**Background**

University and school laboratories teach robot kinematics and feedback control on desks, with one unit for every two students. They need a small motion platform: a plate that shifts along three axes and turns about three. Students bolt small experiments to it and should see how the whole machine works while it moves. The maker is a small workshop for teaching equipment that builds about 300 a year. It can pay for one small mould at most, and two people assemble by hand.

**Goals**

- Travel about the middle position, one axis at a time: 30 mm from end to end along each horizontal axis, 20 mm from end to end vertically, and 20° either way in roll, pitch and yaw.
- Carry 0.5 kg at the middle of the plate.
- Hold briefly against a 100 N hand push, straight down on the middle of the level plate.
- Rise and sink at 100 mm/s or faster with the payload.
- Give a tilt reading that students can use for feedback.

**Constraints**

- Stored without power, no taller than 140 mm, to fit the laboratory's shelves.
- In motion, everything stays inside a 240 mm circle on the desk.
- No more than 1 kg, so that a student can carry it in one hand.
- Runs on 5 V. The drives may draw up to 60 W from a bench supply. Light work must also be possible from a USB charger with a Micro-B lead.
- Experiments are fixed with M3 screws.
- It may settle when the power goes, and needn't hold its position.
- Dry indoor use at room temperature.
- A cheap product. Ordinary hand tools must be enough to change a drive.

The designer's answer:

**What the plate asks of its legs**

The payload weighs 4.9 N, and I allow 1.1 N for plate and rods. The hand's 100 N therefore rules: 106 N in all, or 17.7 N for each of six legs. The turning range sets the stroke. With the plate's joints 59 mm from its centre, 20° of roll moves one pair up or down by 59 × sin 20° = 20 mm, twice the 10 mm that the vertical travel asks either way.

**Cranks or screws**

Six telescopic legs are the obvious hexapod. At 100 mm/s, a screw of 2 mm lead turns at 3,000 rpm, and each leg needs its own position sensor and end stops. A stack of slides and gimbals makes the lowest stage carry all the others. Both cost too much here.

I choose six hobby servos, each swinging a crank that pushes a rod of fixed length. A servo brings motor, gears, sensor and stops in one cheap case, and all six stay on the base.

**Standing the servos on end**

The servos sit in three pairs, 120° apart, with their shafts pointing outward. Lying flat, a 20 mm wide case puts its shaft about 17 mm above the desk. Full roll takes a crank 24° below level, which lowers its joint by 14 mm, and a rod end of 5.2 mm radius would strike the desk. Standing on end, the shaft is 38.4 mm up and the crank can hang 62° below level when parked.

It also suits the mounting. The servo's two ears drop into slots in a lower and an upper plate, so there are no brackets. Shafts of a pair are 34 mm apart.

**Crank, rod and torque**

The crank is 35 mm long and the rod 119 mm between ball centres. The working position has the cranks 10° above level. Over the vertical travel, the plate moves 33 to 38 mm per radian of crank.

- Push: 17.7 N × 0.038 m = 0.67 N m per servo with the plate centred. At full yaw, three legs carry about nine tenths of the push, 34 N each on a 33 mm lever, which is 1.1 N m. At full shift the worst leg carries 33 N, nearly as much. A servo of 1.1 N m would stall there. The chosen one stalls at an estimated 1.6 N m on 5 V and bears about a third of that, 0.53 N m, steadily. With a 60 mm crank, the push at full yaw would take about 1.7 N m and stall it.
- Payload, plate and rods alone: 1 N × 0.038 m = 0.04 N m.
- Speed: 200°/s is 3.5 rad/s, and × 33 mm gives about 115 mm/s at the slowest height. The payload takes 0.04 / 1.6, or 3%, off that. Slow gears give the torque without more current: 1.6 N m × 200°/s is 320, against 330 for a servo of 1.1 N m and 300°/s.
- Rod: 17.7 N becomes 20 N along its lean. At full roll the lowest crank has a lever of only 24 mm, so a stalled servo gives 1.6 / 0.024 = 67 N. Stainless wire of 2.7 mm buckles at π² × 193,000 × 2.6 / 119² = 350 N.

The horn is milled from 6061-T6 and clamped on the servo's 25-tooth spline by two screws, because a loose spline would show as play at the plate. A bought brass spacer carries the ball clear of the horn.

**Ball joints for full roll**

Full roll tilts the upper links 32.5° on their balls. The joint allows just under 35°, where the eye meets the plate's edge. At 32.5° its rim is still 0.13 mm clear.

The balls are turned brass, 6.5 mm across, with a slim neck on both sides. The links are moulded nylon and snap over them. All twelve links are alike, so the one mould we can afford makes 3,600 a year. The socket has 0.02 mm of play, which adds up to 0.04 mm in a leg. Rods screw into the nylon, whose grip holds the set length without lock nuts.

**Acrylic, and what would crack it**

Clear cast acrylic shows the mechanism and is cut by laser without tooling. It dislikes sharp corners, threadlocker and small hard contacts.

- The base plates are 5 mm thick, with a round in each slot corner.
- The top plate is 8 mm thick, as the upper balls screw into its edges. A screw tightened to 0.15 N m pulls with 0.15 / (0.2 × 0.003) = 250 N. On the bare neck's 2.8 mm² that is 90 MPa. A 6 mm foot on the ball brings it down to 13 MPa.
- Screws into or against acrylic go in dry. Those of horns and lower balls get threadlocker.

Servo cases vary in length, and two rigid plates would either rattle or bend. The plates therefore seat on six 41 mm brass standoffs, and a 1.5 mm foam pad squeezed to 1 mm pushes each 40 mm case up against the upper plate. I estimate 45 N, still to be tested.

The top plate has fourteen 3.3 mm holes for M3 screws. The sheet's masking paper stays on top at delivery, and hides the view from above until it is peeled off.

**Power, board and leads**

Six stalled servos take an estimated 6 × 2 A = 12 A, or 60 W. The push takes about 5 A and holding the payload 0.3 A. USB alone can't feed that peak, so there are two inlets: a keyed XT30 socket through a 15 A fuse, and a Micro-B socket through a switch that limits the current above 2.5 A.

The 44 mm board solves the six crank angles and refuses poses that the balls can't follow. It also senses each servo's current, and cuts the power to all six when one stays above 0.7 A, about what it bears steadily. It stands on 4 mm spacers on the upper plate, so that a USB plug's grip passes over screw heads and servo ears. The serial header has 2 mm pitch, so its lead can't be pushed on a servo's 5 V.

Servo leads come up through windows in the upper plate. Their spare length is folded, tied and laid over the deck, away from the cranks. A bought inertial sensor hangs on a four-wire ribbon, and the student fixes it where the exercise needs it.

**Assembly and changing a servo**

Standoffs and pads go on the lower plate, and the servos drop into their slots. The upper plate, with its board, comes down over the ears and takes six screws. The servos are plugged in and driven to their centres before the horns are clamped level. Rods are matched in length in a jig, fixed to the top plate, and joined to the cranks by six screws.

To change a servo, undo those six screws, lift the top off, unplug the leads and cut their ties, then undo the six deck screws. A screwdriver, a hexagon key and side cutters do it all.

**Check against the brief**

The model that follows doesn't yet have the changes that I ask for below. They hold up the release.

- Travel of 30, 30 and 20 mm, and 20° of pitch and yaw: met, one axis at a time. 20° of roll isn't shown: the tolerances of eye, ball and seat must be worked out against the 0.13 mm, or the neck lengthened. Combined extremes are not promised.
- Payload of 0.5 kg: met, at 0.04 N m of 0.53 N m steady torque with the plate level, and about 0.06 N m at full yaw.
- 100 N push: briefly within the servos' torque by calculation, at 0.67 N m of 1.6 N m with the plate centred and not turned, and at 1.1 N m of 1.6 N m at full yaw or full shift. Yawed and shifted positions are to be tested. The spacer's M3 brass stud may not bear it: 34 N × 16 mm = 0.54 N m bends it with about 400 MPa, beyond its yield, unless preload keeps the spacer seated. That preload must be worked out, or the stud strengthened. The push is above the steady rating, so a long one would overheat the servos. The board then cuts the power to all six, which lets the plate sink; the delay is to be tested. The servo may cost more than one of 1.1 N m. Its torque, current and speed are estimates, to be measured on samples before the lot is ordered.
- 100 mm/s: met by calculation, about 112 mm/s with the payload.
- Stored height of 140 mm: met, 126 mm over the upper rod ends.
- 240 mm circle: met, 212 mm over the screw heads with cranks level.
- 1 kg: met, 0.8 kg.
- 5 V: met. 60 W for the drives: not shown, with nothing to spare when all six stall at an estimated 2 A. If samples draw more, the board must limit the total, which it doesn't do yet.
- Light work on USB: met for holding, at 0.3 A of 2.5 A. The current of slow moves is still to be measured. Fast moves are to be tested.
- M3 fixing and hand tools: met.
- Dry indoor use at room temperature: met, as acrylic, nylon, brass and stainless steel need no protection there.
- Tilt reading: missed as delivered. The sensor gives it only once the student has fixed it to the top plate, for which there is no mount. The workshop must screw it under that plate, on a ribbon long enough for the full travel; the ribbon's path clear of cranks and rods has to be worked out, and so has the room for the sensor's plug above the servo leads when the plate is parked.
- Visible mechanism: met from the sides, and from above once the paper is off.
- Cheap product: not costed. Parts, mould and assembly must be priced before release.

The weak spots stay open. The crank has no outboard bearing: its ball is 25 mm beyond the servo's collar, so the push loads the servo's bearings with 20 N × 25 mm = 0.5 N m, and at full yaw with 34 N × 25 mm = 0.85 N m. Their life is to be tested; if it falls short, the crank needs an outboard bearing. If a servo stalls at the parked position against a jammed plate, its lever is only 8.6 mm and its rod takes about 190 N; whether the horn and the ball joints bear that is to be tested. At 190 N × 16 mm = 3 N m, the stud needs a stronger design or a cut-out quick enough to spare it. There is no brake, so when power goes the plate sinks by about 31 mm from its middle height, or 41 mm from the top. The sensor is held only by its ribbon until the student fixes it. The soft leads could be pulled into a crank's path, and their lie needs checking on each unit. Their ties must also be anchored to the deck, which isn't in the model yet.

design.py (build123d, millimetres) builds the pieces and their assembly, and ends with product, the parts list, where each made piece names the folder of its shop programs. Its other words: bodies: what moves as one, the first standing still; joins: how the copies of a body hold; joints: a tree, each at 0 in the pose drawn; flexible: thin and springy; loops: pins that close a linkage; cables: drawn only; order: each copy with the way it comes from, and how far; show: about six seconds of the product at work; in_place: wound, tied or threaded where it sits; carries: the load of its use; yearly: how many are made in a year; spec: the ratings, loads, sizes and flows of such a product; drives: what moves each axis; tools: tool points with their payload. Part 1 of 2:

FILE: design.py
"""Desktop six hobby servos swing cranks, and six ball-jointed rods carry an acrylic plate."""
import math

from build123d import *


# Linkage. Each pair of legs is laid out facing -y and turned about z; legs count anticlockwise from the front left.
PAIRS = 3
LEGS = range(2 * PAIRS)
SHAFT_X = 17  # each shaft from the middle of its pair
CRANK = 35
ROD_CENTRES = 119
UPPER_BALL_X = 6.5
PARKED = 62  # cranks below level, without power
CRANK_SWING = 2 * PARKED
WORK_LIFT = 72  # from parked to the middle of the plate's travel
SHIFT, HEAVE, TILT, YAW = 15, 10, 20, 20  # the plate's travel each way
PAYLOAD_KG = 0.5
VOLTS, STALL, STALL_AMPS, SPEED = 5, 1.6, 2, 200  # a stalled servo's torque in N m and its current, and its free speed in degrees a second, are estimates
HAND = 100  # a push on the plate in N

# Screws. Those of the horns and the lower balls, and the spacers' studs, take a drop of threadlocker
# It would craze the acrylic, so the screws of frame, board and top plate go in dry, at 0.15 N m (250 N)
M3, M3_PITCH, M3_CLEAR = 3, 0.5, 3.3
LEAD_IN = 0.3  # at the mouth of a tapped hole or a socket
PAN_D, PAN_H = 5.6, 2.4  # ISO 7045 M3
LOW_PAN_D, LOW_PAN_H = 5.5, 2  # JIS B 1111 M3
FRAME_SCREW_L, PIVOT_SCREW_L, HORN_SCREW_L, BOARD_SCREW_L = 10, 15, 8, 16
CLAMP_M, CLAMP_PITCH, CLAMP_SCREW_L = 2.5, 0.45, 8
CAP_D, CAP_H, CAP_KEY = 4.5, 2.5, 2  # ISO 4762 M2.5
KNURL_GROOVES, KNURL_DEPTH = 24, 0.12
NUT_AF, NUT_HEX_H, NUT_H = 5.5, 2.4, 4  # ISO 10511 M3

# Base
BASE_T, BASE_HOLE = 5, 3.6
BASE_FRONT, BASE_SIDE, BASE_CORNER = 56.5, 58, 5  # servo edges and plain edges from the centre
STANDOFF_L, STANDOFF_AF = 41, 4.7
STANDOFF_THREAD = 8
STANDOFF_R = 50.5
SPARE_HOLE_R = 30
SLOT_PLAY, RIB_PLAY = 0.1, 0.5  # each side of a servo's ear, and of its rib
SLOT_RELIEF = 1  # a round in each corner of a slot, from which the acrylic would otherwise crack
WINDOW, WINDOW_Y, WINDOW_CORNER = 10, 25, 1.5
FLOOR_HOLE = 30
# The plates seat on the standoffs, and a pad of microcellular polyurethane presses each servo up against the upper one:
# with about 45 N, squeezed by a third, and with 150 N (9 MPa in the plates) under a case that is 0.5 longer
CUSHION_W, CUSHION_L, CUSHION_T, CUSHION_CORNER, CUSHION_Y = 18, 20, 1.5, 1, 37

# Servo, standard size: z along its shaft from the underside of the ears, x toward the lead
CASE_L, CASE_W, CASE_CORNER = 40, 20, 1.2
CASE_UP, CASE_DOWN = 8, 28.5
SHAFT_FROM_END = 10
CASE_SEAMS, SEAM = (-3, -22.5), 0.25
EARS_L, EAR_W, EAR_T, EAR_CORNER = 54, 19.5, 3, 1.5
EAR_HOLES, EAR_HOLE, EAR_GAP = (48, 10), 4.4, 2.6
RIB_W, RIB_H, RIB_L = 1.6, 2, 6
STEP_FROM, STEP_W, STEP_H = -23.5, 17, 1.6  # the raised field over the first gears
LABEL_X, LABEL_L, LABEL_W, LABEL_DEPTH = -17.7, 9.5, 15, 0.2  # the sunk panel in that field
HUMP_FROM, HUMP_W, HUMP_H = -12, 19, 2.2  # the cover of the output gear
COLLAR_D, COLLAR_H = 13, 3.5
GROMMET_Z, GROMMET_FOOT, GROMMET_NECK, GROMMET_H = -23.5, (8, 6, 1.5), (6.4, 3.4), 5.5
CASE_SCREWS, CASE_SCREW_HEAD, CASE_SCREW_SEAT = (35.5, 15.5), 3.6, 1.5
SPLINE_D, SPLINE_ROOT, SPLINE_TEETH, SPLINE_L = 5.9, 5.4, 25, 4  # standard 25-tooth servo spline
SPLINE_TOP, JOURNAL_L, SPLINE_THREAD = 16.5, 12, 7
EAR_Y = 48

# Horn: z outward from the back of its hub, x along the arm
HUB_D, HUB_H, HUB_EDGE = 15, 9.5, 0.3
RECESS_D, RECESS_DEPTH = 10, 3
ARM_Z, ARM_T, ARM_TIP_R = 4.5, 3.5, 3
ARM_ROOT_X, ARM_WAIST, ARM_BLEND = 5, (18, 3.8), 4
ARM_HOLES, ARM_HOLE_PITCH = 5, 5.5
SPLINE_PLAY = 0.06  # on the diameter, before the hub is clamped
UNDERCUT_D, UNDERCUT_W = 6.2, 1.1  # at the bottom of the spline, where the broach's chips break free
SLIT_W, RELIEF_X, RELIEF_D = 0.8, 7.6, 1.6
CLAMP_X, CLAMP_Z, CLAMP_SEAT, CLAMP_CLEAR, CLAMP_BORE = 5, 3.5, 3.5, 2.9, 5
SPACER_L, SPACER_STUD = 12, 5
SPACER_THREAD = 8

# Ball link: z along the ball's screw, x along the shank
BALL_D, BALL_L, BALL_BORE = 6.5, 8, 3.1
NECK_D, NECK_BLEND = 3.8, 0.3
FOOT_D, FOOT_T = 6, 0.8  # each upper ball ends in a foot, sunk in the plate's edge, which spreads its screw's pull to 13 MPa
SEAT_LEAD_IN = 0.1  # small wherever a ball bears
SOCKET_MOUTH = 6.8
SOCKET_PLAY, SOCKET_LIP = 0.02, 1  # once the nylon has taken up the room's moisture; the ball stretches the lip by 5% as it snaps in
EYE_D, EYE_T, EYE_EDGE = 10.4, 3, 0.5
EYE_STEP_D, EYE_STEP = 8.4, 0.15  # in one face, where the ejector sleeve pushes
GATE_W, GATE_H, GATE_STUB = 1.2, 1.4, 0.3  # the stub that stays on the eye's crown
SHANK_D, SHANK_FROM, SHANK_SLOPE_TO = 6, 7, 11.3
HEX_FROM, HEX_AF, HEX_EDGE, LINK_L = 18.5, 5, 0.25, 25
LINK_HOLE, LINK_HOLE_DEPTH, LINK_THREAD = 2.5, 16, 13
ROD_L, ROD_THREAD, ROD_CHAMFER = 90, 18, 0.3
ROD_D = 2.7  # h11 wire, 2.64 to 2.7, for the 2.675 pitch diameter of M3: the rolled threads stand proud of it, and run snug in the nylon

# Top plate
TOP_T, PAPER_T = 8, 0.2
TOP_SHORT, TOP_LONG = 55, 39.5  # short and long edges from the centre
TOP_HOLE = 3.3
TOP_INNER_R, TOP_INNER_ANGLES = 9, (2, 118, 182, 298)
TOP_MIDDLE_R, TOP_OUTER_R = 31, 51
EDGE_THREAD, EDGE_DRILL, EDGE_DRILL_DEPTH = 8, 2.5, 10  # tapped straight into the acrylic
FOOT_SEAT = 6.1  # a flat, square seat below the laser-cut skin

# Main board, in its own x and y
BOARD_W, BOARD_T, BOARD_CORNER, BOARD_TURN = 44, 1.6, 2, 30
BOARD_HOLE = 3.2
BOARD_SCREWS = [(4.5, -4.5), (-10.5, 17.5), (7.5, 6)]
SLEEVE_D, SLEEVE_L = 6, 4
PIN_PITCH, PIN, PIN_HOLE, PIN_OUT, PIN_TAIL = 2.54, 0.64, 1, 6, 3  # standard 2.54 pin header
SERVO_HEADERS = [(-19, -3.5), (13.5, -3.5), (20, -3.5), (20, 15.5), (13.5, 15.5), (-19, 15.5)]
SPARE_ROWS = [(-15.8, -4.5), (10.3, -4.5), (16.8, -4.5), (16.8, 16), (10.3, 16), (-15.8, 16)]  # one beside each servo header
SPARE_PINS, SPARE_PITCH, SPARE_HOLE = 4, 2, 0.8
PAD_ROW, PAD_COUNT, PAD_PITCH, PAD_HOLE = (1, -17), 9, 4, 1.2
SENSOR_HEADER, MODE_HEADER, SERIAL_HEADER = (-1, 11.5), (-10, 11.5), (-19, 6)
# The serial port is a standard 2 mm pin header, so that its lead doesn't fit on a servo's 5 V, nor a servo's plug on it
SERIAL_PITCH, SERIAL_PIN, SERIAL_HOLE, SERIAL_OUT = 2, 0.5, 0.8, 4
USB_AT, USB_W, USB_H, USB_BACK, USB_FRONT, USB_WALL = (18.3, 6), 7.8, 2.7, 2.3, 4.3, 0.3  # USB Micro-B, high-current type
USB_LEGS = [(-1.85, 7.45, 1.4, 0.85), (-0.8, 5, 0.8, 0.8), (1.95, 7.75, 1.2, 0.55)]  # each pair's x, its spacing, and the length and width of its holes
POWER_AT, POWER_L, POWER_W, POWER_H, POWER_WALL = (-1.2, 17.5), 10.2, 5.2, 10.7, 0.6  # standard XT30 socket, upright
POWER_PITCH, POWER_PIN, POWER_HOLE, POWER_FLOOR, POWER_KEY = 5, 1.6, 1.8, 4.5, 1.5
PLUG_H, JUMPER_H = 14, 12
CONTACT = PIN - 0.02  # the springs in a plug grip the pin

# Sensor module GY-521, which leans on the main board at the end of its ribbon
MODULE_L, MODULE_W, MODULE_T, MODULE_HOLE = 20.5, 15.6, 1.2, 3
MODULE_CORNER, MODULE_HEADING, MODULE_TILT, MODULE_ROLL = (13, -15.5), 152, 55, 24
MODULE_PINS, MODULE_ROW = 8, 1.4

# Leads
WIRE_D, WIRE_PITCH, WIRE_IN = 1.25, 1.3, 1.5
HANK_R, HANK_FAR, HANK_NEAR = 4.2, 15.5, 14  # innermost bend; centres of the two ends from the tie
TIE_W, TIE_T, TIE_HEAD = 2.5, 0.9, (4.7, 3.6, 4.5)
# For each hank: its waist, the way to its outer end, and the side of the orange wire
HANKS = [
    ((-33, -40, 67), (-17, -5, -9), (1, -5, 1)),
    ((6, -34, 78), (-6, -19, -6), (9, -4, 3)),
    ((53, -16, 64), (14, -7, -13), (6, -4, 8)),
    ((31, 44, 66), (-8, 10, -4), (2, 5, 9)),
    ((-20, 31, 77), (-8, 0, -1), (0, -8, 1)),
    ((-47, -1, 68), (-9, -1, -4), (1, -8, 1)),  # drawn in, out of its crank's sweep
]
# Points and headings between grommet and hank, and between hank and plug
LEAD_RISES = [
    [((-21, -32, 64), (-5, -8, 3))],
    [((14, -24, 69), (-4, -2, 8))],
    [((41, -3, 67), (8, 0, 2))],
    [((17, 28, 64), (7, 1, 6)), ((28, 33, 68), (6, 8, 1))],
    [((-11, 29, 67), (-2, 2, 8))],
    [((-33, -3, 63), (-8, 2, 5))],
]
LEAD_ARCHES = [
    [((-14, -30, 77), (1, 6, 6)), ((-14, -19, 83), (-1, 7, -2))],
    [((14, -16, 81), (4, 8, 4)), ((15, -3, 84), (-2, 7, -2))],
    [((41, -4, 80), (-6, 3, 6)), ((27, 4, 86), (-9, 4, -3))],
    [((37, 26, 77), (0, -5, 3)), ((21, 23, 84), (-9, 4, 0))],
    [((1, 33, 76), (4, 2, 5)), ((4, 28, 87), (-2, -9, 3)), ((3, 20, 83), (-1, -2, -9))],
    [((-27, -12, 78), (-2, -1, 3)), ((-29, -5, 87), (3, 8, 1))],
]
# The ribbon from the board to the module: point, heading, and the side of the green wire.
# Its loop lies over the deck, inside the sweep of cranks and rods, and only hangs over the plain rear edge
RIBBON = [
    ((-11, 5, 89), (-6, -3, 7), (-2, -6, 0)),
    ((-27, 2, 96), (-1, 0, 0), (0, -2, 3)),
    ((-55, 2, 86), (-8, 2, -6), (-2, -1, 3)),
    ((-61, 11, 72), (1, 7, -7), (-3, 0, 1)),
    ((-50, 30, 61), (5, 9, -2), (-3, 2, 0)),
    ((-38, 50, 59), (5, 9, 0), (-9, 5, 0)),
    ((-20, 66, 59), (1, 0, 0), (0, 3, 1)),
    ((2, 50, 66), (5, -8, 3), (8, 5, 0)),
    ((11, 30, 84), (1, -8, 5), (1, 0, 0)),
    ((7, 14, 84), (-2, -8, -4), (1, 0, 0)),
]

# Sizes that follow
LOWER_Z = PAN_H  # the base stands on its screw heads
UPPER_Z = LOWER_Z + BASE_T + STANDOFF_L
SHAFT_Z = UPPER_Z - SHAFT_FROM_END
BOARD_Z = UPPER_Z + BASE_T + SLEEVE_L
CASE_X = SHAFT_FROM_END - CASE_L / 2
HORN_Y = EAR_Y + SPLINE_TOP - SPLINE_L
LOWER_BALL_Z = ARM_Z + ARM_T + SPACER_L + BALL_L / 2  # along the shaft, from the back of the horn
UPPER_BALL_Y = TOP_SHORT + BALL_L / 2
ARM_HOLE_XS = [CRANK - k * ARM_HOLE_PITCH for k in range(ARM_HOLES)]
UP = (Align.CENTER, Align.CENTER, Align.MIN)
DOWN = (Align.CENTER, Align.CENTER, Align.MAX)


def polar(radius, angle):
    return radius * math.cos(math.radians(angle)), radius * math.sin(math.radians(angle))


def ring(radius, count):
    """Evenly spaced places, the first toward the front."""
    return [polar(radius, 360 / count * k - 90) for k in range(count)]


def row(count, pitch):
    return [(k - (count - 1) / 2) * pitch for k in range(count)]


def side(leg):
    return 1 if leg % 2 else -1


def pair(leg):
    return Rot(0, 0, 360 / PAIRS * (leg // 2))


def point(place, *at):
    return (place * Pos(*at)).position


def way(place, *along):
    return (point(place, *along) - place.position).normalized()


def six_corners(front, flank):
    """Corners of a plate with three edges at front from the centre, one of them facing -y, and three at flank."""
    half = (2 * flank - front) / math.sqrt(3)
    return [tuple(point(pair(leg), side(leg) * half, -front, 0))[:2] for leg in LEGS]


def lead_in(d, size=LEAD_IN):
    """The cone that chamfers the mouth of a hole d across, which runs toward -z."""
    return Solid.make_cone(d / 2 + size, d / 4, d / 4 + size, Plane.XY.rotated((180, 0, 0)))


def servo_place(leg):
    return pair(leg) * Location(Plane((side(leg) * SHAFT_X, -EAR_Y, SHAFT_Z), x_dir=(0, 0, 1), z_dir=(0, -1, 0)))


def horn_place(leg, lift=0):
    out, up = polar(1, lift - PARKED)
    return pair(leg) * Location(Plane((side(leg) * SHAFT_X, -HORN_Y, SHAFT_Z), x_dir=(side(leg) * out, 0, up), z_dir=(0, -1, 0)))


def lower_ball(leg, lift=0):
    return horn_place(leg, lift) * Pos(CRANK, 0, LOWER_BALL_Z)


def ball_on_top(leg):
    """An upper ball about the middle of the top plate."""
    return pair(leg) * Pos(side(leg) * UPPER_BALL_X, -UPPER_BALL_Y, 0) * Rot(90, 0, 0)


def top_height(lift):
    low, high = lower_ball(0, lift).position, ball_on_top(0).position
    return low.Z + math.sqrt(ROD_CENTRES**2 - (high.X - low.X) ** 2 - (high.Y - low.Y) ** 2)


TOP_Z = top_height(0)
WORK_Z = top_height(WORK_LIFT)
BOARD_PLACE = Pos(0, 0, BOARD_Z) * Rot(0, 0, BOARD_TURN)
BOARD_TOP = BOARD_PLACE * Pos(0, 0, BOARD_T)
MODULE_PLACE = BOARD_TOP * Pos(*MODULE_CORNER) * Rot(0, 0, MODULE_HEADING) * Rot(MODULE_TILT, 0, 0) * Rot(0, 0, MODULE_ROLL)
STANDOFFS = ring(STANDOFF_R, 2 * PAIRS)
TOP_HOLES = [(0, 0), *[polar(TOP_INNER_R, angle) for angle in TOP_INNER_ANGLES], *ring(TOP_MIDDLE_R, 2 * PAIRS), *ring(TOP_OUTER_R, PAIRS)]


def upper_ball(leg):
    return Pos(0, 0, TOP_Z) * ball_on_top(leg)


def rod_place(leg):
    """At the lower ball: x up the rod, z as near the ball's screw as the lean allows."""
    low = lower_ball(leg)
    along, out = (upper_ball(leg).position - low.position).normalized(), way(low, 0, 0, 1)
    return Location(Plane(low.position, x_dir=along, z_dir=out - along * out.dot(along)))


# Base


def base_blank():
    """What both base plates share: the outline, a slot for each servo's ear and rib, and two rings of holes."""
    with BuildSketch() as blank:
        Polygon(*six_corners(BASE_FRONT, BASE_SIDE), align=None)
        fillet(blank.vertices(), BASE_CORNER)
        with Locations(*[pair(leg) * Pos(side(leg) * SHAFT_X, -EAR_Y - EAR_T / 2) for leg in LEGS]):
            Rectangle(EAR_W + 2 * SLOT_PLAY, EAR_T + 2 * SLOT_PLAY, mode=Mode.SUBTRACT)
            with GridLocations(EAR_W, EAR_T, 2, 2):
                Circle(SLOT_RELIEF / 2, mode=Mode.SUBTRACT)
            with Locations((0, -EAR_T / 2 - RIB_PLAY)):
                RectangleRounded(RIB_W + 2 * RIB_PLAY, 2 * RIB_H, RIB_PLAY, mode=Mode.SUBTRACT)
        with Locations(*STANDOFFS, *ring(SPARE_HOLE_R, 2 * PAIRS)):
            Circle(BASE_HOLE / 2, mode=Mode.SUBTRACT)
    return blank.sketch


def make_lower_plate():
    with BuildPart() as plate:
        extrude(base_blank(), amount=BASE_T)
        Cylinder(FLOOR_HOLE / 2, BASE_T, align=UP, mode=Mode.SUBTRACT)
    return plate.part


def make_upper_plate():
    with BuildPart() as plate:
        extrude(base_blank(), amount=BASE_T)
        with BuildSketch():
            with Locations(*[pair(leg) * Pos(side(leg) * SHAFT_X, -WINDOW_Y) for leg in LEGS]):
                RectangleRounded(WINDOW, WINDOW, WINDOW_CORNER)  # a servo's grommet and plug pass here
            with Locations(Rot(0, 0, BOARD_TURN)), Locations(*BOARD_SCREWS):
                Circle(BASE_HOLE / 2)
        extrude(amount=BASE_T, mode=Mode.SUBTRACT)
    return plate.part


def make_servo_pad():
    """At its free thickness."""
    with BuildPart() as pad:
        with BuildSketch():
            RectangleRounded(CUSHION_W, CUSHION_L, CUSHION_CORNER)
        extrude(amount=CUSHION_T)
    return pad.part


def hexagon_bar(length):
    with BuildPart() as bar:
        Cylinder(0.59 * STANDOFF_AF, length, align=UP)
        chamfer(bar.edges().filter_by(GeomType.CIRCLE), 0.08 * STANDOFF_AF)
        with BuildSketch():
            RegularPolygon(STANDOFF_AF / 2, 6, major_radius=False)
        extrude(amount=length, mode=Mode.INTERSECT)
    return bar.part


def make_standoff():
    with BuildPart() as standoff:
        add(hexagon_bar(STANDOFF_L))
        with Locations(Rot(180, 0, 0), Pos(0, 0, STANDOFF_L)):
            Cylinder(M3 / 2, STANDOFF_THREAD, align=DOWN, mode=Mode.SUBTRACT)
            add(lead_in(M3), mode=Mode.SUBTRACT)
    return standoff.part


# Drive


def spline_outline(play=0):
    """The 25-tooth servo spline: a short land at each tip and at each root."""
    step = 360 / SPLINE_TEETH
    corners = [(SPLINE_D, -0.1), (SPLINE_D, 0.1), (SPLINE_ROOT, 0.4), (SPLINE_ROOT, 0.6)]
    return [polar((d + play) / 2, (tooth + part) * step) for tooth in range(SPLINE_TEETH) for d, part in corners]


def make_servo_case():
    with BuildPart() as case:
        with BuildSketch(Plane.XY.offset(-CASE_DOWN)), Locations((CASE_X, 0)):
            RectangleRounded(CASE_L, CASE_W, CASE_CORNER)
        extrude(amount=CASE_DOWN + CASE_UP)
        fillet(case.edges().group_by(Axis.Z)[0], CASE_CORNER * 0.75)
        fillet(case.edges().group_by(Axis.Z)[-1], CASE_CORNER / 3)
        # joints between gear cover, body and bottom
        with BuildSketch(*[Plane.XY.offset(z) for z in CASE_SEAMS]), Locations((CASE_X, 0)):
            Rectangle(CASE_L + 1, CASE_W + 1)
            RectangleRounded(CASE_L - 2 * SEAM, CASE_W - 2 * SEAM, CASE_CORNER - SEAM, mode=Mode.SUBTRACT)
        extrude(amount=SEAM, mode=Mode.SUBTRACT)
        # ears with four open holes, and a rib on each
        with BuildSketch(), Locations((CASE_X, 0)):
            RectangleRounded(EARS_L, EAR_W, EAR_CORNER)
            with GridLocations(*EAR_HOLES, 2, 2):
                Circle(EAR_HOLE / 2, mode=Mode.SUBTRACT)
            with GridLocations(EARS_L, EAR_HOLES[1], 2, 2):
                Rectangle(EARS_L - EAR_HOLES[0], EAR_GAP, mode=Mode.SUBTRACT)
        extrude(amount=EAR_T)
        with BuildSketch(Plane.XZ), Locations((CASE_X, EAR_T)):
            Polygon((-CASE_L / 2 - RIB_L, 0), (CASE_L / 2 + RIB_L, 0), (CASE_L / 2, RIB_H), (-CASE_L / 2, RIB_H), align=None)
        extrude(amount=RIB_W / 2, both=True)
        # the gear cover steps up toward the shaft
        with BuildSketch(Plane.XY.offset(CASE_UP)), Locations((STEP_FROM / 2, 0)):
            RectangleRounded(-STEP_FROM, STEP_W, CASE_CORNER)
        extrude(amount=STEP_H)
        fillet(case.edges().group_by(Axis.Z)[-1], CASE_CORNER / 3)
        with BuildSketch(Plane.XY.offset(CASE_UP + STEP_H)), Locations((LABEL_X, 0)):
            RectangleRounded(LABEL_L, LABEL_W, CASE_CORNER / 2)
        extrude(amount=-LABEL_DEPTH, mode=Mode.SUBTRACT)
        with BuildSketch(Plane.XY.offset(CASE_UP)):
            Circle(HUMP_W / 2)
            with Locations((HUMP_FROM / 2, 0)):
                Rectangle(-HUMP_FROM, HUMP_W)
        extrude(amount=HUMP_H)
        chamfer(case.edges().group_by(Axis.Z)[-1], CASE_CORNER / 3)
        with Locations((0, 0, CASE_UP)):
            Cylinder(COLLAR_D / 2, COLLAR_H, align=UP)
        chamfer(case.edges().group_by(Axis.Z)[-1], CASE_CORNER / 3)
        with Locations((0, 0, SPLINE_TOP - JOURNAL_L)):
            Cylinder(SPLINE_D / 2 + 0.03, JOURNAL_L, align=UP, mode=Mode.SUBTRACT)
        # grommet
        outlet = Plane((SHAFT_FROM_END, 0, GROMMET_Z), x_dir=(0, 1, 0), z_dir=(1, 0, 0))
        with BuildSketch(outlet):
            RectangleRounded(*GROMMET_FOOT[:2], CASE_CORNER / 2)
        extrude(amount=GROMMET_FOOT[2])
        with BuildSketch(outlet):
            RectangleRounded(*GROMMET_NECK, CASE_CORNER / 2)
        extrude(amount=GROMMET_H)
        with BuildSketch(outlet.offset(GROMMET_H)):
            SlotOverall(3 * WIRE_PITCH + 0.4, WIRE_PITCH + 0.3)
        extrude(amount=-WIRE_IN, mode=Mode.SUBTRACT)
        # heads of the four case screws, in open notches at the corners of the bottom
        with BuildSketch(Plane.XY.offset(-CASE_DOWN)), Locations((CASE_X, 0)), GridLocations(CASE_L, CASE_W, 2, 2):
            notch = CASE_W - CASE_SCREWS[1] + CASE_SCREW_HEAD + 2 * SEAM
            RectangleRounded(notch, notch, CASE_SCREW_HEAD / 2 + SEAM)
        extrude(amount=CASE_SCREW_SEAT, mode=Mode.SUBTRACT)
        with Locations((CASE_X, 0, -CASE_DOWN)), GridLocations(*CASE_SCREWS, 2, 2):
            with Locations((0, 0, SEAM)):
                Cylinder(CASE_SCREW_HEAD / 2, CASE_SCREW_SEAT, align=UP)
            for turn in (0, 90):
                Box(2, 0.5, 1.2, rotation=(0, 0, turn), align=UP, mode=Mode.SUBTRACT)
    return case.part


def make_servo_output():
    with BuildPart() as output:
        with Locations((0, 0, SPLINE_TOP - JOURNAL_L)):
            Cylinder(SPLINE_D / 2, JOURNAL_L - SPLINE_L - 0.5, align=UP)
            Cylinder(SPLINE_ROOT / 2 - 0.1, JOURNAL_L, align=UP)
        with BuildSketch(Plane.XY.offset(SPLINE_TOP - LEAD_IN)):
            Polygon(*spline_outline(), align=None)
        extrude(amount=LEAD_IN - SPLINE_L)
        with Locations((0, 0, SPLINE_TOP)):
            Cylinder(M3 / 2, SPLINE_THREAD, align=DOWN, mode=Mode.SUBTRACT)
            add(lead_in(M3), mode=Mode.SUBTRACT)
    return output.part


def horn_outline():
    """Hub and arm in plan: hollow flanks run from the hub to a round tip."""
    root = (ARM_ROOT_X, math.sqrt((HUB_D / 2) ** 2 - ARM_ROOT_X**2))
    with BuildSketch() as outline:
        with BuildLine():
            ThreePointArc(root, (-HUB_D / 2, 0), (root[0], -root[1]))
            for hand in (1, -1):
                ThreePointArc((root[0], hand * root[1]), (ARM_WAIST[0], hand * ARM_WAIST[1]), (CRANK, hand * ARM_TIP_R))
            ThreePointArc((CRANK, ARM_TIP_R), (CRANK + ARM_TIP_R, 0), (CRANK, -ARM_TIP_R))
        make_face()
        fillet(outline.vertices().group_by(Axis.X)[0], ARM_BLEND)
    return outline.sketch


def make_horn():
    with BuildPart() as horn:
        Cylinder(HUB_D / 2, HUB_H, align=UP)
        chamfer(horn.edges().filter_by(GeomType.CIRCLE), HUB_EDGE)
        with BuildSketch(Plane.XY.offset(ARM_Z)):
            add(horn_outline())
        extrude(amount=ARM_T)
        with Locations((0, 0, HUB_H)):
            CounterBoreHole(M3_CLEAR / 2, RECESS_D / 2, RECESS_DEPTH)
        chamfer(horn.edges().group_by(Axis.Z)[-1].sort_by(SortBy.RADIUS)[0], HUB_EDGE)
        with BuildSketch():
            Polygon(*spline_outline(SPLINE_PLAY), align=None)  # standard 25-tooth servo spline
        extrude(amount=SPLINE_L, mode=Mode.SUBTRACT)
        with Locations((0, 0, SPLINE_L)):
            Cylinder(UNDERCUT_D / 2, UNDERCUT_W, align=DOWN, mode=Mode.SUBTRACT)
        add(Rot(180, 0, 0) * lead_in(SPLINE_D), mode=Mode.SUBTRACT)
        with Locations(*[(x, 0, ARM_Z + ARM_T) for x in ARM_HOLE_XS]):
            Hole(M3 / 2)
        with Locations((CRANK, 0, ARM_Z + ARM_T)):
            add(lead_in(M3), mode=Mode.SUBTRACT)
        # two screws draw the slit shut, one on each side of the spline
        with Locations(*[Pos(x, -HUB_D / 2, CLAMP_Z) * Rot(90, 0, 0) for x in (-CLAMP_X, CLAMP_X)]):
            Cylinder(CLAMP_BORE / 2, HUB_D / 2 - CLAMP_SEAT, align=DOWN, mode=Mode.SUBTRACT)
            Cylinder(CLAMP_CLEAR / 2, HUB_D / 2, align=DOWN, mode=Mode.SUBTRACT)
            Cylinder(CLAMP_M / 2, HUB_D, align=DOWN, mode=Mode.SUBTRACT)
        with Locations((-CLAMP_X, -CLAMP_SEAT, CLAMP_Z)):  # the rear seat is open to the hub's rim and to its back
            Box(CLAMP_BORE, HUB_D / 2, CLAMP_BORE, align=(Align.MAX, Align.MAX, Align.CENTER), mode=Mode.SUBTRACT)
            Box(CLAMP_BORE, HUB_D / 2, CLAMP_BORE, align=(Align.CENTER, Align.MAX, Align.MAX), mode=Mode.SUBTRACT)
        with BuildSketch():
            with Locations((RELIEF_X, 0)):
                Circle(RELIEF_D / 2)
                Rectangle(RELIEF_X + HUB_D, SLIT_W, align=(Align.MAX, Align.CENTER))
        extrude(amount=HUB_H, mode=Mode.SUBTRACT)
    return horn.part


def make_crank_spacer():
    with BuildPart() as spacer:
        add(hexagon_bar(SPACER_L))
        Cylinder(M3 / 2, SPACER_STUD, align=DOWN)
        chamfer(spacer.edges().group_by(Axis.Z)[0], 0.6 * M3_PITCH)
        with Locations((0, 0, SPACER_L)):
            Cylinder(M3 / 2, SPACER_THREAD, align=DOWN, mode=Mode.SUBTRACT)
            add(lead_in(M3, SEAT_LEAD_IN), mode=Mode.SUBTRACT)
    return spacer.part


# Rods


def ball_profile():
    """Half the ball's section, x the radius: a sphere that blends into a neck at each end."""
    with BuildSketch() as profile:
        Circle(BALL_D / 2)
        Rectangle(NECK_D, BALL_L)
        fillet(profile.vertices().filter_by(lambda v: 0 < abs(v.Y) < BALL_D / 2), NECK_BLEND)
        with Locations((BALL_BORE / 2, 0)):
            Rectangle(BALL_D, BALL_L, align=(Align.MIN, Align.CENTER), mode=Mode.INTERSECT)
        chamfer(profile.vertices().group_by(Axis.X)[0], SEAT_LEAD_IN)
    return profile.sketch


def make_ball():
    with BuildPart() as ball:
        with BuildSketch(Plane.XZ):
            add(ball_profile())
        revolve(axis=Axis.Z)
    return ball.part


def make_plate_ball():
    with BuildPart() as ball:
        with BuildSketch(Plane.XZ):
            add(ball_profile())
            with Locations((BALL_BORE / 2, -BALL_L / 2 - FOOT_T)):
                Rectangle((FOOT_D - BALL_BORE) / 2, FOOT_T, align=Align.MIN)
                Rectangle((NECK_D - BALL_BORE) / 2, FOOT_T + SEAT_LEAD_IN, align=Align.MIN)
        revolve(axis=Axis.Z)
        chamfer(ball.edges().group_by(Axis.Z)[0].sort_by(SortBy.RADIUS)[0], SEAT_LEAD_IN)
    return ball.part


def link_outside():
    """The link without its socket and its hole."""
    corner = math.hypot(SHANK_FROM, SHANK_D / 2)
    touch = polar(EYE_D / 2, math.degrees(math.atan2(SHANK_D / 2, SHANK_FROM) + math.acos(EYE_D / 2 / corner)))
    with BuildPart() as shank:
        with BuildSketch(Plane.YZ.offset(SHANK_FROM)):
            Circle(SHANK_D / 2)
        extrude(amount=HEX_FROM - SHANK_FROM)
        with BuildSketch(Plane.XZ):  # two flats slope down to the eye
            for hand in (1, -1):
                Polygon((SHANK_FROM, hand * EYE_T / 2), (2 * SHANK_SLOPE_TO - SHANK_FROM, hand * (SHANK_D - EYE_T / 2)), (SHANK_FROM, hand * SHANK_D), align=None)
        extrude(amount=SHANK_D, both=True, mode=Mode.SUBTRACT)
        with BuildSketch(Plane.YZ.offset(HEX_FROM)):
            RegularPolygon(HEX_AF / 2, 6, major_radius=False, rotation=30)
        extrude(amount=LINK_L - HEX_FROM)
        chamfer(shank.edges().group_by(Axis.X)[-1], HEX_EDGE)
    with BuildPart() as link:
        with BuildSketch():
            with BuildLine():
                ThreePointArc(touch, (-EYE_D / 2, 0), (touch[0], -touch[1]))
                Polyline(touch, (SHANK_FROM, SHANK_D / 2), (SHANK_FROM, -SHANK_D / 2), (touch[0], -touch[1]))
            make_face()
        extrude(amount=EYE_T / 2, both=True)
        fillet(link.edges().filter_by(Plane.XY).filter_by(lambda e: e.center().X < SHANK_FROM - 1), EYE_EDGE)
        with Locations((0, 0, EYE_T / 2)):
            Cylinder(EYE_STEP_D / 2, EYE_STEP, align=DOWN, mode=Mode.SUBTRACT)
        with Locations((-EYE_D / 2, 0, EYE_T / 2 - EYE_EDGE)):
            Box(2 * GATE_STUB, GATE_W, GATE_H, align=DOWN)
        add(shank.part)
    return link.part


def link_socket():
    """The room for the ball: a band of a sphere, with a lead-in on each face."""
    radius = (BALL_D + SOCKET_PLAY) / 2
    lip = math.sqrt(radius**2 - SOCKET_LIP**2)
    with BuildPart() as socket:
        with BuildSketch(Plane.XZ):
            with BuildLine():
                ThreePointArc((lip, -SOCKET_LIP), (radius, 0), (lip, SOCKET_LIP))
                Polyline((lip, SOCKET_LIP), (SOCKET_MOUTH / 2, EYE_T / 2), (0, EYE_T / 2), (0, -EYE_T / 2), (SOCKET_MOUTH / 2, -EYE_T / 2), (lip, -SOCKET_LIP))
            make_face()
        revolve(axis=Axis.Z)
    return socket.part


def make_link():
    with BuildPart() as link:
        add(link_outside())
        add(link_socket(), mode=Mode.SUBTRACT)
        with Locations(Plane.YZ.offset(LINK_L)):
            Cylinder(LINK_HOLE / 2, LINK_HOLE_DEPTH, align=DOWN, mode=Mode.SUBTRACT)
            Cylinder(M3 / 2, LINK_THREAD, align=DOWN, mode=Mode.SUBTRACT)
            add(lead_in(M3), mode=Mode.SUBTRACT)
    return link.part


def make_rod():
    with BuildPart() as rod:
        Cylinder(ROD_D / 2, ROD_L, align=UP)
        with Locations((0, 0, 0), (0, 0, ROD_L - ROD_THREAD)):
            Cylinder(M3 / 2, ROD_THREAD, align=UP)
        chamfer(rod.edges().group_by(Axis.Z)[0] + rod.edges().group_by(Axis.Z)[-1], ROD_CHAMFER)
    return rod.part


# Platform


def top_blank(thickness):
    with BuildPart() as blank:
        with BuildSketch():
            Polygon(*six_corners(TOP_SHORT, TOP_LONG), align=None)
        extrude(amount=thickness)
    return blank.part


def edge_hole(leg):
    """The mouth of a ball screw's hole in the top plate, z pointing out of it."""
    return Pos(0, 0, TOP_T / 2) * ball_on_top(leg) * Pos(0, 0, -BALL_L / 2)


def make_top_plate():
    with BuildPart() as plate:
        add(top_blank(TOP_T))
        with Locations(*TOP_HOLES):
            Cylinder(TOP_HOLE / 2, TOP_T, align=UP, mode=Mode.SUBTRACT)
        with Locations(*[edge_hole(leg) for leg in LEGS]):
            Cylinder(EDGE_DRILL / 2, EDGE_DRILL_DEPTH, align=DOWN, mode=Mode.SUBTRACT)
            Cylinder(M3 / 2, EDGE_THREAD, align=DOWN, mode=Mode.SUBTRACT)
            Cylinder(FOOT_SEAT / 2, FOOT_T, align=DOWN, mode=Mode.SUBTRACT)
            with Locations((0, 0, -FOOT_T)):
                add(lead_in(M3, SEAT_LEAD_IN), mode=Mode.SUBTRACT)
    return plate.part


def make_masking_paper():
    with BuildPart() as paper:
        add(top_blank(PAPER_T))
        with Locations(*TOP_HOLES):
            Cylinder(TOP_HOLE / 2, PAPER_T, align=UP, mode=Mode.SUBTRACT)
    return paper.part


# Electrics


def header_place(at, turn=0):
    """A header on the main board, its pins along x; turned by -90 its first pin is the rearmost."""
    return BOARD_TOP * Pos(*at) * Rot(0, 0, turn)


def servo_header_place(at):
    """The signal pin of each is the one toward the middle of the board."""
    return header_place(at, math.copysign(90, at[1]))


def make_main_board():
    with BuildPart() as board:
        with BuildSketch():
            RectangleRounded(BOARD_W, BOARD_W, BOARD_CORNER)
            with Locations(*BOARD_SCREWS):
                Circle(BOARD_HOLE / 2, mode=Mode.SUBTRACT)
            with Locations(*SERVO_HEADERS), GridLocations(0, PIN_PITCH, 1, 3):
                Circle(PIN_HOLE / 2, mode=Mode.SUBTRACT)
            with Locations(SERIAL_HEADER), GridLocations(0, SERIAL_PITCH, 1, 3):
                Circle(SERIAL_HOLE / 2, mode=Mode.SUBTRACT)
            for at, pins in ((SENSOR_HEADER, 4), (MODE_HEADER, 2)):
                with Locations(at), GridLocations(PIN_PITCH, 0, pins, 1):
                    Circle(PIN_HOLE / 2, mode=Mode.SUBTRACT)
            with Locations(*SPARE_ROWS), GridLocations(0, SPARE_PITCH, 1, SPARE_PINS):
                Circle(SPARE_HOLE / 2, mode=Mode.SUBTRACT)
            with Locations(PAD_ROW), GridLocations(PAD_PITCH, 0, PAD_COUNT, 1):
                Circle(PAD_HOLE / 2, mode=Mode.SUBTRACT)
            with Locations(POWER_AT), GridLocations(POWER_PITCH, 0, 2, 1):
                Circle(POWER_HOLE / 2, mode=Mode.SUBTRACT)
            for x, spacing, long, wide in USB_LEGS:
                with Locations((USB_AT[0] + x, USB_AT[1])), GridLocations(0, spacing, 1, 2):
                    if long > wide:
                        SlotOverall(long, wide, mode=Mode.SUBTRACT)
                    else:
                        Circle(wide / 2, mode=Mode.SUBTRACT)
        extrude(amount=BOARD_T)
    return board.part


def pin_header(pins, pitch=PIN_PITCH, pin=PIN, out=PIN_OUT):
    with BuildPart() as header:
        Box(pins * pitch, pitch, pitch, align=UP)
        chamfer(header.edges().filter_by(Axis.Z), pin / 2)
        with Locations((0, 0, -PIN_TAIL)), GridLocations(pitch, 0, pins, 1):
            Box(pin, pin, PIN_TAIL + pitch + out, align=UP)
    return header.part


def crimp_plug(pins):
    """A 2.54 crimp housing with its contacts; two bevelled edges mark its way round."""
    with BuildPart() as plug:
        Box(pins * PIN_PITCH + 0.2, PIN_PITCH, PLUG_H, align=UP)
        chamfer(plug.edges().filter_by(Axis.Z).group_by(Axis.Y)[-1], PIN)
        with GridLocations(PIN_PITCH, 0, pins, 1):
            Box(CONTACT, CONTACT, PIN_OUT, align=UP, mode=Mode.SUBTRACT)
            with Locations((0, 0, PIN_OUT)):
                Box(WIRE_D + 0.5, WIRE_D + 0.5, PLUG_H - PIN_OUT, align=UP, mode=Mode.SUBTRACT)  # room for the crimp
            with Locations((0, -PIN_PITCH / 2, PIN_OUT)):
                Box(WIRE_D, PIN, 2.5, align=DOWN, mode=Mode.SUBTRACT)  # the contact's latch window
    return plug.part


def make_servo_header():
    return pin_header(3)


def make_serial_header():
    return pin_header(3, SERIAL_PITCH, SERIAL_PIN, SERIAL_OUT)


def make_sensor_header():
    return pin_header(4)


def make_mode_header():
    return pin_header(2)


def make_servo_plug():
    return crimp_plug(3)


def make_ribbon_plug():
    return crimp_plug(4)


def make_mode_jumper():
    with BuildPart() as jumper:
        Box(2 * PIN_PITCH, PIN_PITCH, PIN_OUT + 0.5, align=UP)
        Box(2 * PIN_PITCH - 1, PIN_PITCH / 2, JUMPER_H, align=UP)  # grip
        with GridLocations(PIN_PITCH, 0, 2, 1):
            Box(CONTACT, CONTACT, PIN_OUT + 0.2, align=UP, mode=Mode.SUBTRACT)
    return jumper.part


def make_usb_socket():
    """USB Micro-B receptacle, its mouth toward +x."""
    with BuildPart() as socket:
        with BuildSketch(Plane.YZ.offset(-USB_BACK)) as shell:
            Rectangle(USB_W, USB_H, align=(Align.CENTER, Align.MIN))
            chamfer(shell.vertices().group_by(Axis.Y)[0], USB_H / 4)
        extrude(amount=USB_BACK + USB_FRONT)
        with BuildSketch(Plane.YZ):
            offset(shell.sketch_local, -USB_WALL, kind=Kind.INTERSECTION)
        extrude(amount=USB_FRONT, mode=Mode.SUBTRACT)
        with Locations((0, 0, USB_H * 2 / 3)):
            Box(USB_FRONT - 0.6, 5, 0.6, align=(Align.MIN, Align.CENTER, Align.CENTER))  # tongue
        for x, spacing, long, wide in USB_LEGS:
            with Locations((x, 0, 0)), GridLocations(0, spacing, 1, 2):
                Box(long / 2, USB_WALL, BOARD_T)
    return socket.part


def make_power_socket():
    """XT30 with its two pins in a shroud; two bevelled corners at the minus end key the plug."""
    with BuildPart() as socket:
        with BuildSketch() as shroud:
            Rectangle(POWER_L, POWER_W)
            chamfer(shroud.vertices().group_by(Axis.X)[0], POWER_KEY)
        extrude(amount=POWER_H)
        with BuildSketch(Plane.XY.offset(POWER_FLOOR)):
            offset(shroud.sketch_local, -POWER_WALL, kind=Kind.INTERSECTION)
        extrude(amount=POWER_H, mode=Mode.SUBTRACT)
        with Locations((0, 0, -PIN_TAIL)), GridLocations(POWER_PITCH, 0, 2, 1):
            Cylinder(POWER_PIN / 2, PIN_TAIL + POWER_H - 1, align=UP)
    return socket.part


def make_sensor_module():
    """Its parts are on the face z = 0, its header on the back."""
    with BuildPart() as module:
        Box(MODULE_L, MODULE_W, MODULE_T, align=Align.MIN)
        with Locations((MODULE_L / 2, MODULE_W - MODULE_HOLE + 0.5)), GridLocations(MODULE_L - 5, 0, 2, 1):
            Cylinder(MODULE_HOLE / 2, MODULE_T, align=UP, mode=Mode.SUBTRACT)
        with Locations((MODULE_L / 2, MODULE_W / 2)):
            Box(4, 4, 0.9, align=DOWN)  # MPU-6050
            with Locations((6, 0)):
                Box(1.6, 2.9, 1.1, align=DOWN)  # regulator
            with Locations((2, 4.5)):
                Box(3.2, 1.6, 1.6, align=DOWN)  # tantalum capacitor
            with Locations((-5, 0)), GridLocations(2.4, 2.6, 2, 2):
                Box(0.8, 1.6, 0.6, align=DOWN)
        with Locations(*[(MODULE_L / 2 + x, MODULE_ROW) for x in row(MODULE_PINS, PIN_PITCH)[:4]]):
            Cylinder(PIN_HOLE / 2, MODULE_T, align=UP, mode=Mode.SUBTRACT)
        with Locations((MODULE_L / 2 + 2 * PIN_PITCH, MODULE_ROW, MODULE_T)):
            add(pin_header(4))
    return module.part


def make_cable_tie():
    """Drawn tight round the six layers of a hank, which runs along x; its head is at +y."""
    long, wide = 6 * WIRE_PITCH + 0.4, 3 * WIRE_PITCH + 0.4
    with BuildPart() as tie:
        with BuildSketch(Plane.YZ):
            RectangleRounded(long + 2 * TIE_T, wide + 2 * TIE_T, WIRE_PITCH / 2 + TIE_T)
            RectangleRounded(long, wide, WIRE_PITCH / 2, mode=Mode.SUBTRACT)
        extrude(amount=TIE_W / 2, both=True)
        with BuildSketch(Plane.XZ.offset(-long / 2)):
            RectangleRounded(TIE_HEAD[0], TIE_HEAD[2], TIE_T)
        extrude(amount=-TIE_HEAD[1])
        fillet(tie.edges().group_by(Axis.Y)[-1], TIE_T / 2)
        with Locations((0, long / 2 + TIE_HEAD[1], TIE_T)):
            Box(TIE_W + 0.4, TIE_T, TIE_T / 2, mode=Mode.SUBTRACT)  # beside the cut tail
    return tie.part


# Standard parts


def pan_screw(length, head_d=PAN_D, head_h=PAN_H):
    """M3, cross recess."""
    with BuildPart() as screw:
        Cylinder(head_d / 2, head_h, align=UP)
        fillet(screw.edges().group_by(Axis.Z)[-1], head_h * 0.55)
        Cylinder(M3 / 2, length, align=DOWN)
        chamfer(screw.edges().group_by(Axis.Z)[0], 0.7 * M3_PITCH)
        for upright in (Plane.XZ, Plane.YZ):
            with BuildSketch(upright):
                Polygon((-1.6, head_h), (-0.5, 0.7), (0.5, 0.7), (1.6, head_h), align=None)
            extrude(amount=0.35, both=True, mode=Mode.SUBTRACT)
    return screw.part


def make_frame_screw():
    return pan_screw(FRAME_SCREW_L)


def make_pivot_screw():
    return pan_screw(PIVOT_SCREW_L, LOW_PAN_D, LOW_PAN_H)


def make_horn_screw():
    return pan_screw(HORN_SCREW_L)


def make_board_screw():
    return pan_screw(BOARD_SCREW_L)

def make_clamp_screw():
    with BuildPart() as screw:
        Cylinder(CAP_D / 2, CAP_H, align=UP)
        Cylinder(CLAMP_M / 2, CLAMP_SCREW_L, align=DOWN)
        chamfer(screw.edges().group_by(Axis.Z)[0] + screw.edges().group_by(Axis.Z)[-1], 0.25)
        with BuildSketch(Plane.XY.offset(CAP_H)):
            RegularPolygon(CAP_KEY / 2, 6, major_radius=False)
        extrude(amount=-0.55 * CAP_H, mode=Mode.SUBTRACT)
        with BuildSketch(), PolarLocations(CAP_D / 2, KNURL_GROOVES):
            RegularPolygon(KNURL_DEPTH, 4)
        extrude(amount=CAP_H, mode=Mode.SUBTRACT)
    return screw.part


def make_board_nut():
    with BuildPart() as nut:
        with BuildSketch():
            RegularPolygon(NUT_AF / 2, 6, major_radius=False)
        extrude(amount=NUT_HEX_H)
        Cylinder(NUT_AF / 2 - 0.15, NUT_H, align=UP)
        fillet(nut.edges().group_by(Axis.Z)[-1], 0.4)
        Cylinder(M3 / 2, NUT_H, align=UP, mode=Mode.SUBTRACT)
    return nut.part


def make_board_spacer():
    with BuildPart() as sleeve:
        Cylinder(SLEEVE_D / 2, SLEEVE_L, align=UP)
        chamfer(sleeve.edges().filter_by(GeomType.CIRCLE), 0.2)
        Cylinder(BOARD_HOLE / 2, SLEEVE_L, align=UP, mode=Mode.SUBTRACT)
    return sleeve.part


# Leads. A station is a point, a heading, and the step from one wire of the flat lead to the next.

ON_HEADER = Pos(0, 0, PIN_PITCH)
SERVO_PLUGS = [servo_header_place(at) * ON_HEADER for at in SERVO_HEADERS]
RIBBON_PLUGS = [header_place(SENSOR_HEADER) * ON_HEADER, MODULE_PLACE * Pos(MODULE_L / 2 + 2 * PIN_PITCH, MODULE_ROW, MODULE_T) * ON_HEADER]


def hank_place(leg):
    """At the tie: x toward the outer end, y toward the tie's head, z across the three wires."""
    waist, far, orange = (Vector(v) for v in HANKS[leg])
    far = far.normalized()
    across = orange - far * orange.dot(far)
    return Location(Plane(waist, x_dir=far, z_dir=-across))


def hank_stations(leg):
    """The lead is doubled and wound flat: three bends lie at the outer end, two at the inner, six layers under the tie."""
    place, layers = hank_place(leg), row(6, WIRE_PITCH)
    step = way(place, 0, 0, -1) * WIRE_PITCH
    order, stations = (0, 5, 2, 3, 4, 1), []
    for k, layer in enumerate(order):
        heading = -1 if k % 2 else 1
        stations.append((point(place, 0, layers[layer], 0), way(place, heading, 0, 0), step))
        if k + 1 < len(order):
            here, there = layers[layer], layers[order[k + 1]]
            radius, across = HANK_R + (abs(there - here) - WIRE_PITCH) / 2, math.copysign(1, there - here)
            for angle in range(-90, 91, 45):
                x, y = polar(1, angle)
                centre = HANK_FAR if heading > 0 else HANK_NEAR
                stations.append((point(place, heading * (centre + radius * x), (here + there) / 2 + across * radius * y, 0), way(place, -heading * y, across * x, 0), step))
    stations.append((point(place, -HANK_NEAR, -HANK_R - WIRE_PITCH, 0), way(place, -1, 0, 0), step))  # the last layer passes outside the inner bends
    return stations


def between(first, bends, last):
    """Stations at the given bends, where the lead twists evenly from the first station's lie to the last one's."""
    stations, step = [], first[2]
    for k, (at, heading) in enumerate(bends, 1):
        heading = Vector(heading).normalized()
        step = step.normalized() * (len(bends) + 1 - k) + last[2].normalized() * k
        step = (step - heading * step.dot(heading)).normalized() * WIRE_PITCH
        stations.append((Vector(at), heading, step))
    return stations


def plug_stations(plug, heading):
    """At the tips of the pins and at the plug's mouth; the step points to its first pin."""
    return [(point(plug, 0, 0, z), way(plug, 0, 0, heading), way(plug, -1, 0, 0) * PIN_PITCH) for z in (PIN_OUT, PLUG_H)][::heading]


def servo_lead(leg):
    servo, hank = servo_place(leg), hank_stations(leg)
    step = way(servo, 0, -1, 0) * WIRE_PITCH
    grommet = [(point(servo, SHAFT_FROM_END + GROMMET_H - depth, 0, GROMMET_Z), way(servo, 1, 0, 0), step) for depth in (WIRE_IN, 0)]
    plug = plug_stations(SERVO_PLUGS[leg], -1)
    return grommet + between(grommet[-1], LEAD_RISES[leg], hank[0]) + hank + between(hank[-1], LEAD_ARCHES[leg], plug[0]) + plug


def ribbon():
    loop = []
    for at, heading, green in RIBBON:
        heading, green = Vector(heading).normalized(), Vector(green)
        loop.append((Vector(at), heading, (green - heading * green.dot(heading)).normalized() * WIRE_PITCH))
    return plug_stations(RIBBON_PLUGS[0], 1) + loop + plug_stations(RIBBON_PLUGS[1], -1)


def wires(stations, colours):
    return [
        {"d": WIRE_D, "finish": f"{colour} plastic", "through": [["frame", list(at + step * k), list(heading)] for at, heading, step in stations]}
        for k, colour in zip(row(len(colours), 1), colours)
    ]


# Motion


def crank_lifts(x=0, y=0, z=0, roll=0, pitch=0, yaw=0):
    """The six crank angles for a pose about the working height."""
    pose, lifts = Pos(x, y, WORK_Z + z) * Rot(roll, pitch, yaw), {}
    for leg in LEGS:
        ball = (horn_place(leg).inverse() * pose * ball_on_top(leg)).position
        span, out = math.hypot(ball.X, ball.Y), ball.Z - LOWER_BALL_Z
        opening = math.acos((span**2 + CRANK**2 + out**2 - ROD_CENTRES**2) / (2 * span * CRANK))
        lifts[f"servo {leg + 1}"] = round(math.degrees(math.atan2(side(leg) * ball.Y, ball.X) % math.tau - opening), 1)
    return lifts


if __name__ == "__main__":
    standoff, frame_screw, servo_case, servo_output = make_standoff(), make_frame_screw(), make_servo_case(), make_servo_output()
    horn, horn_screw, clamp_screw, crank_spacer = make_horn(), make_horn_screw(), make_clamp_screw(), make_crank_spacer()
    ball, plate_ball, pivot_screw, link, rod = make_ball(), make_plate_ball(), make_pivot_screw(), make_link(), make_rod()
    servo_pad, board_spacer, board_screw, board_nut = make_servo_pad(), make_board_spacer(), make_board_screw(), make_board_nut()
    servo_header, servo_plug, ribbon_plug, cable_tie = make_servo_header(), make_servo_plug(), make_ribbon_plug(), make_cable_tie()
    balls = [*map(lower_ball, LEGS), *map(upper_ball, LEGS)]
    assembly = Compound(children=[
        Pos(0, 0, LOWER_Z) * make_lower_plate(),  # Lower plate-1
        Pos(0, 0, UPPER_Z) * make_upper_plate(),  # Upper plate-1
        *[Pos(x, y, LOWER_Z + BASE_T) * Rot(0, 0, 15) * standoff for x, y in STANDOFFS],  # Standoff
        *[Pos(x, y, LOWER_Z) * Rot(180, 0, 0) * frame_screw for x, y in STANDOFFS],  # Frame screw
        *[Pos(x, y, UPPER_Z + BASE_T) * frame_screw for x, y in STANDOFFS],  # Frame screw
        *[pair(leg) * Pos(side(leg) * SHAFT_X, -CUSHION_Y, LOWER_Z + BASE_T) * servo_pad for leg in LEGS],  # Servo pad
        *[servo_place(leg) * servo_case for leg in LEGS],  # Servo case
        *[horn_place(leg) * Pos(0, 0, SPLINE_L - SPLINE_TOP) * servo_output for leg in LEGS],  # Servo output
        *[horn_place(leg) * horn for leg in LEGS],  # Horn
        *[horn_place(leg) * Pos(0, 0, HUB_H - RECESS_DEPTH) * horn_screw for leg in LEGS],  # Horn screw
        *[horn_place(leg) * Pos(x, -CLAMP_SEAT, CLAMP_Z) * Rot(90, 0, 0) * clamp_screw for leg in LEGS for x in (-CLAMP_X, CLAMP_X)],  # Clamp screw
        *[horn_place(leg) * Pos(CRANK, 0, ARM_Z + ARM_T) * crank_spacer for leg in LEGS],  # Crank spacer
        *[lower_ball(leg) * ball for leg in LEGS],  # Ball
        *[upper_ball(leg) * plate_ball for leg in LEGS],  # Plate ball
        *[place * Pos(0, 0, BALL_L / 2) * pivot_screw for place in balls],  # Pivot screw
        *[rod_place(leg) * Rot(180, 0, 0) * link for leg in LEGS],  # Link
        *[rod_place(leg) * Pos(ROD_CENTRES, 0, 0) * Rot(0, 0, 180) * link for leg in LEGS],  # Link
        *[rod_place(leg) * Pos((ROD_CENTRES - ROD_L) / 2, 0, 0) * Rot(0, 90, 0) * rod for leg in LEGS],  # Rod
        Pos(0, 0, TOP_Z - TOP_T / 2) * make_top_plate(),  # Top plate-1
        Pos(0, 0, TOP_Z + TOP_T / 2) * make_masking_paper(),  # Masking paper-1
        BOARD_PLACE * make_main_board(),  # Main board-1
        *[BOARD_PLACE * Pos(x, y, -SLEEVE_L) * board_spacer for x, y in BOARD_SCREWS],  # Board spacer
        *[BOARD_TOP * Pos(x, y) * board_screw for x, y in BOARD_SCREWS],  # Board screw
        *[BOARD_PLACE * Pos(x, y, -SLEEVE_L - BASE_T) * Rot(180, 0, 0) * board_nut for x, y in BOARD_SCREWS],  # Board nut
        *[servo_header_place(at) * servo_header for at in SERVO_HEADERS],  # Servo header
        header_place(SERIAL_HEADER, -90) * make_serial_header(),  # Serial header-1
        header_place(SENSOR_HEADER) * make_sensor_header(),  # Sensor header-1
        header_place(MODE_HEADER) * make_mode_header(),  # Mode header-1
        header_place(MODE_HEADER) * ON_HEADER * make_mode_jumper(),  # Mode jumper-1
        header_place(USB_AT) * make_usb_socket(),  # USB socket-1
        header_place(POWER_AT) * make_power_socket(),  # Power socket-1
        *[place * servo_plug for place in SERVO_PLUGS],  # Servo plug
        *[place * ribbon_plug for place in RIBBON_PLUGS],  # Ribbon plug
        MODULE_PLACE * make_sensor_module(),  # Sensor module-1
        *[hank_place(leg) * cable_tie for leg in LEGS],  # Cable tie
    ])


def copies(piece, first, last):
    return [f"{piece}-{n}" for n in range(first, last + 1)]


def thread(male, start, end, d=M3, pitch=M3_PITCH):
    return {"male": male, "d": d, "pitch": pitch, "from": list(start), "to": list(end)}


def outward(leg):
    return list(way(horn_place(leg), 0, 0, 1))


def crank_steps(leg):
    n = leg + 1
    return [
        {"group": f"crank {n}", "steps": [
            {"put": [f"Horn-{n}"]},
            {"put": [f"Crank spacer-{n}"], "from": outward(leg), "travel": 10},
            {"put": copies("Clamp screw", 2 * n - 1, 2 * n), "from": list(way(horn_place(leg), 0, -1, 0)), "travel": 15},
        ]},
        {"put": [f"@crank {n}"], "from": outward(leg), "travel": 15},
        {"put": [f"Horn screw-{n}"], "from": outward(leg), "travel": 15},
    ]


def rod_steps(leg):
    n, along, through = leg + 1, way(rod_place(leg), 1, 0, 0), way(rod_place(leg), 0, 0, 1)
    return [
        {"group": f"rod {n}", "steps": [
            {"put": [f"Rod-{n}"]},
            {"put": [f"Link-{n}"], "from": list(-along), "travel": 15},
            {"put": [f"Link-{n + 6}"], "from": list(along), "travel": 15},
            {"put": [f"Ball-{n}", f"Plate ball-{n}"], "from": list(-through), "travel": 10},
        ]},
        {"put": [f"@rod {n}"], "from": outward(leg), "travel": 20},
        {"put": [f"Pivot screw-{n + 6}"], "from": outward(leg), "travel": 20},
    ]


SERVO = f"hobby servo standard 60 g, digital, metal gears, 180 deg, {STALL} N m at {VOLTS} V, {STALL_AMPS} A stalled, {SPEED} deg/s, with lead"
HEADERS = [*copies("Servo header", 1, 6), "Serial header-1", "Sensor header-1", "Mode header-1"]
SOCKETS = ["USB socket-1", "Power socket-1"]

product = {
    "name": "Six-servo",
    "yearly": 300,
    "pieces": {
        "Lower plate": {"folder": "lower_plate", "material": "acrylic", "finish": "clear"},
        "Upper plate": {"folder": "upper_plate", "material": "acrylic", "finish": "clear"},
        "Top plate": {"folder": "top_plate", "material": "acrylic", "finish": "clear"},
        "Masking paper": {"folder": "masking_paper", "material": "card", "finish": "#e3b778 paper"},
        "Servo pad": {"folder": "servo_pad", "material": "foam", "finish": "black foam"},
        "Horn": {"folder": "horn", "material": "aluminium 6061-T6", "finish": "black anodised"},
        "Ball": {"folder": "ball", "material": "brass C360", "finish": "brass"},
        "Plate ball": {"folder": "plate_ball", "material": "brass C360", "finish": "brass"},
        "Link": {"folder": "link", "material": "PA6", "finish": "black plastic", "threads": [thread(False, (LINK_L, 0, 0), (LINK_L - LINK_THREAD, 0, 0))]},
        "Rod": {"folder": "rod", "material": "stainless steel 304", "finish": "stainless steel",
                "threads": [thread(True, (0, 0, 0), (0, 0, ROD_THREAD)), thread(True, (0, 0, ROD_L), (0, 0, ROD_L - ROD_THREAD))]},
        "Main board": {"folder": "main_board", "material": "FR4", "finish": "black plastic"},
        "Servo case": {"bought": SERVO, "material": "pa6, glass-filled", "finish": "black plastic", "grams": 58},
        "Servo output": {"bought": SERVO, "material": "brass", "finish": "brass", "grams": 2,
                         "threads": [thread(False, (0, 0, SPLINE_TOP), (0, 0, SPLINE_TOP - SPLINE_THREAD))]},
        "Standoff": {"bought": f"hexagon standoff M3 x {STANDOFF_L}, female-female, 4.7 across flats, brass", "material": "brass", "finish": "brass", "grams": 5.7,
                     "threads": [thread(False, (0, 0, 0), (0, 0, STANDOFF_THREAD)), thread(False, (0, 0, STANDOFF_L), (0, 0, STANDOFF_L - STANDOFF_THREAD))]},
        "Crank spacer": {"bought": f"male-female hexagon standoff M3 x {SPACER_L} + {SPACER_STUD}, 4.7 across flats, brass", "material": "brass", "finish": "brass", "grams": 1.8,
                         "threads": [thread(True, (0, 0, 0), (0, 0, -SPACER_STUD)), thread(False, (0, 0, SPACER_L), (0, 0, SPACER_L - SPACER_THREAD))]},
        "Frame screw": {"bought": f"ISO7045 M3x{FRAME_SCREW_L}", "finish": "stainless steel"},
        "Pivot screw": {"bought": f"pan head screw JIS B 1111 M3 x {PIVOT_SCREW_L}, cross recess, A2-70", "material": "stainless steel",
                        "finish": "stainless steel", "grams": 1, "threads": [thread(True, (0, 0, 0), (0, 0, -PIVOT_SCREW_L))]},
        "Horn screw": {"bought": f"ISO7045 M3x{HORN_SCREW_L}", "finish": "stainless steel"},
        "Clamp screw": {"bought": f"ISO4762 M2.5x{CLAMP_SCREW_L}", "finish": "stainless steel"},
        "Board screw": {"bought": f"ISO7045 M3x{BOARD_SCREW_L}", "finish": "blackened steel"},
        "Board nut": {"bought": "ISO10511 M3", "finish": "blackened steel"},
        "Board spacer": {"bought": f"round spacer M3 x {SLEEVE_L}, bore 3.2, outside 6, nylon", "material": "pa6", "finish": "natural white nylon", "grams": 0.09},
        "Servo header": {"bought": "upright header, 3 pins at 2.54 mm, 3 A, black", "material": "brass pins in pbt", "finish": "black plastic", "grams": 0.2},
        "Serial header": {"bought": f"upright header, 3 pins at {SERIAL_PITCH} mm, yellow", "material": "brass pins in pbt", "finish": "#d8c23a plastic", "grams": 0.1},
        "Sensor header": {"bought": "upright header, 4 pins at 2.54 mm, black", "material": "brass pins in pbt", "finish": "black plastic", "grams": 0.25},
        "Mode header": {"bought": "upright header, 2 pins at 2.54 mm, black", "material": "brass pins in pbt", "finish": "black plastic", "grams": 0.12},
        "Mode jumper": {"bought": "jumper 2.54 mm with grip", "material": "phosphor bronze in pbt", "finish": "red plastic", "grams": 0.15},
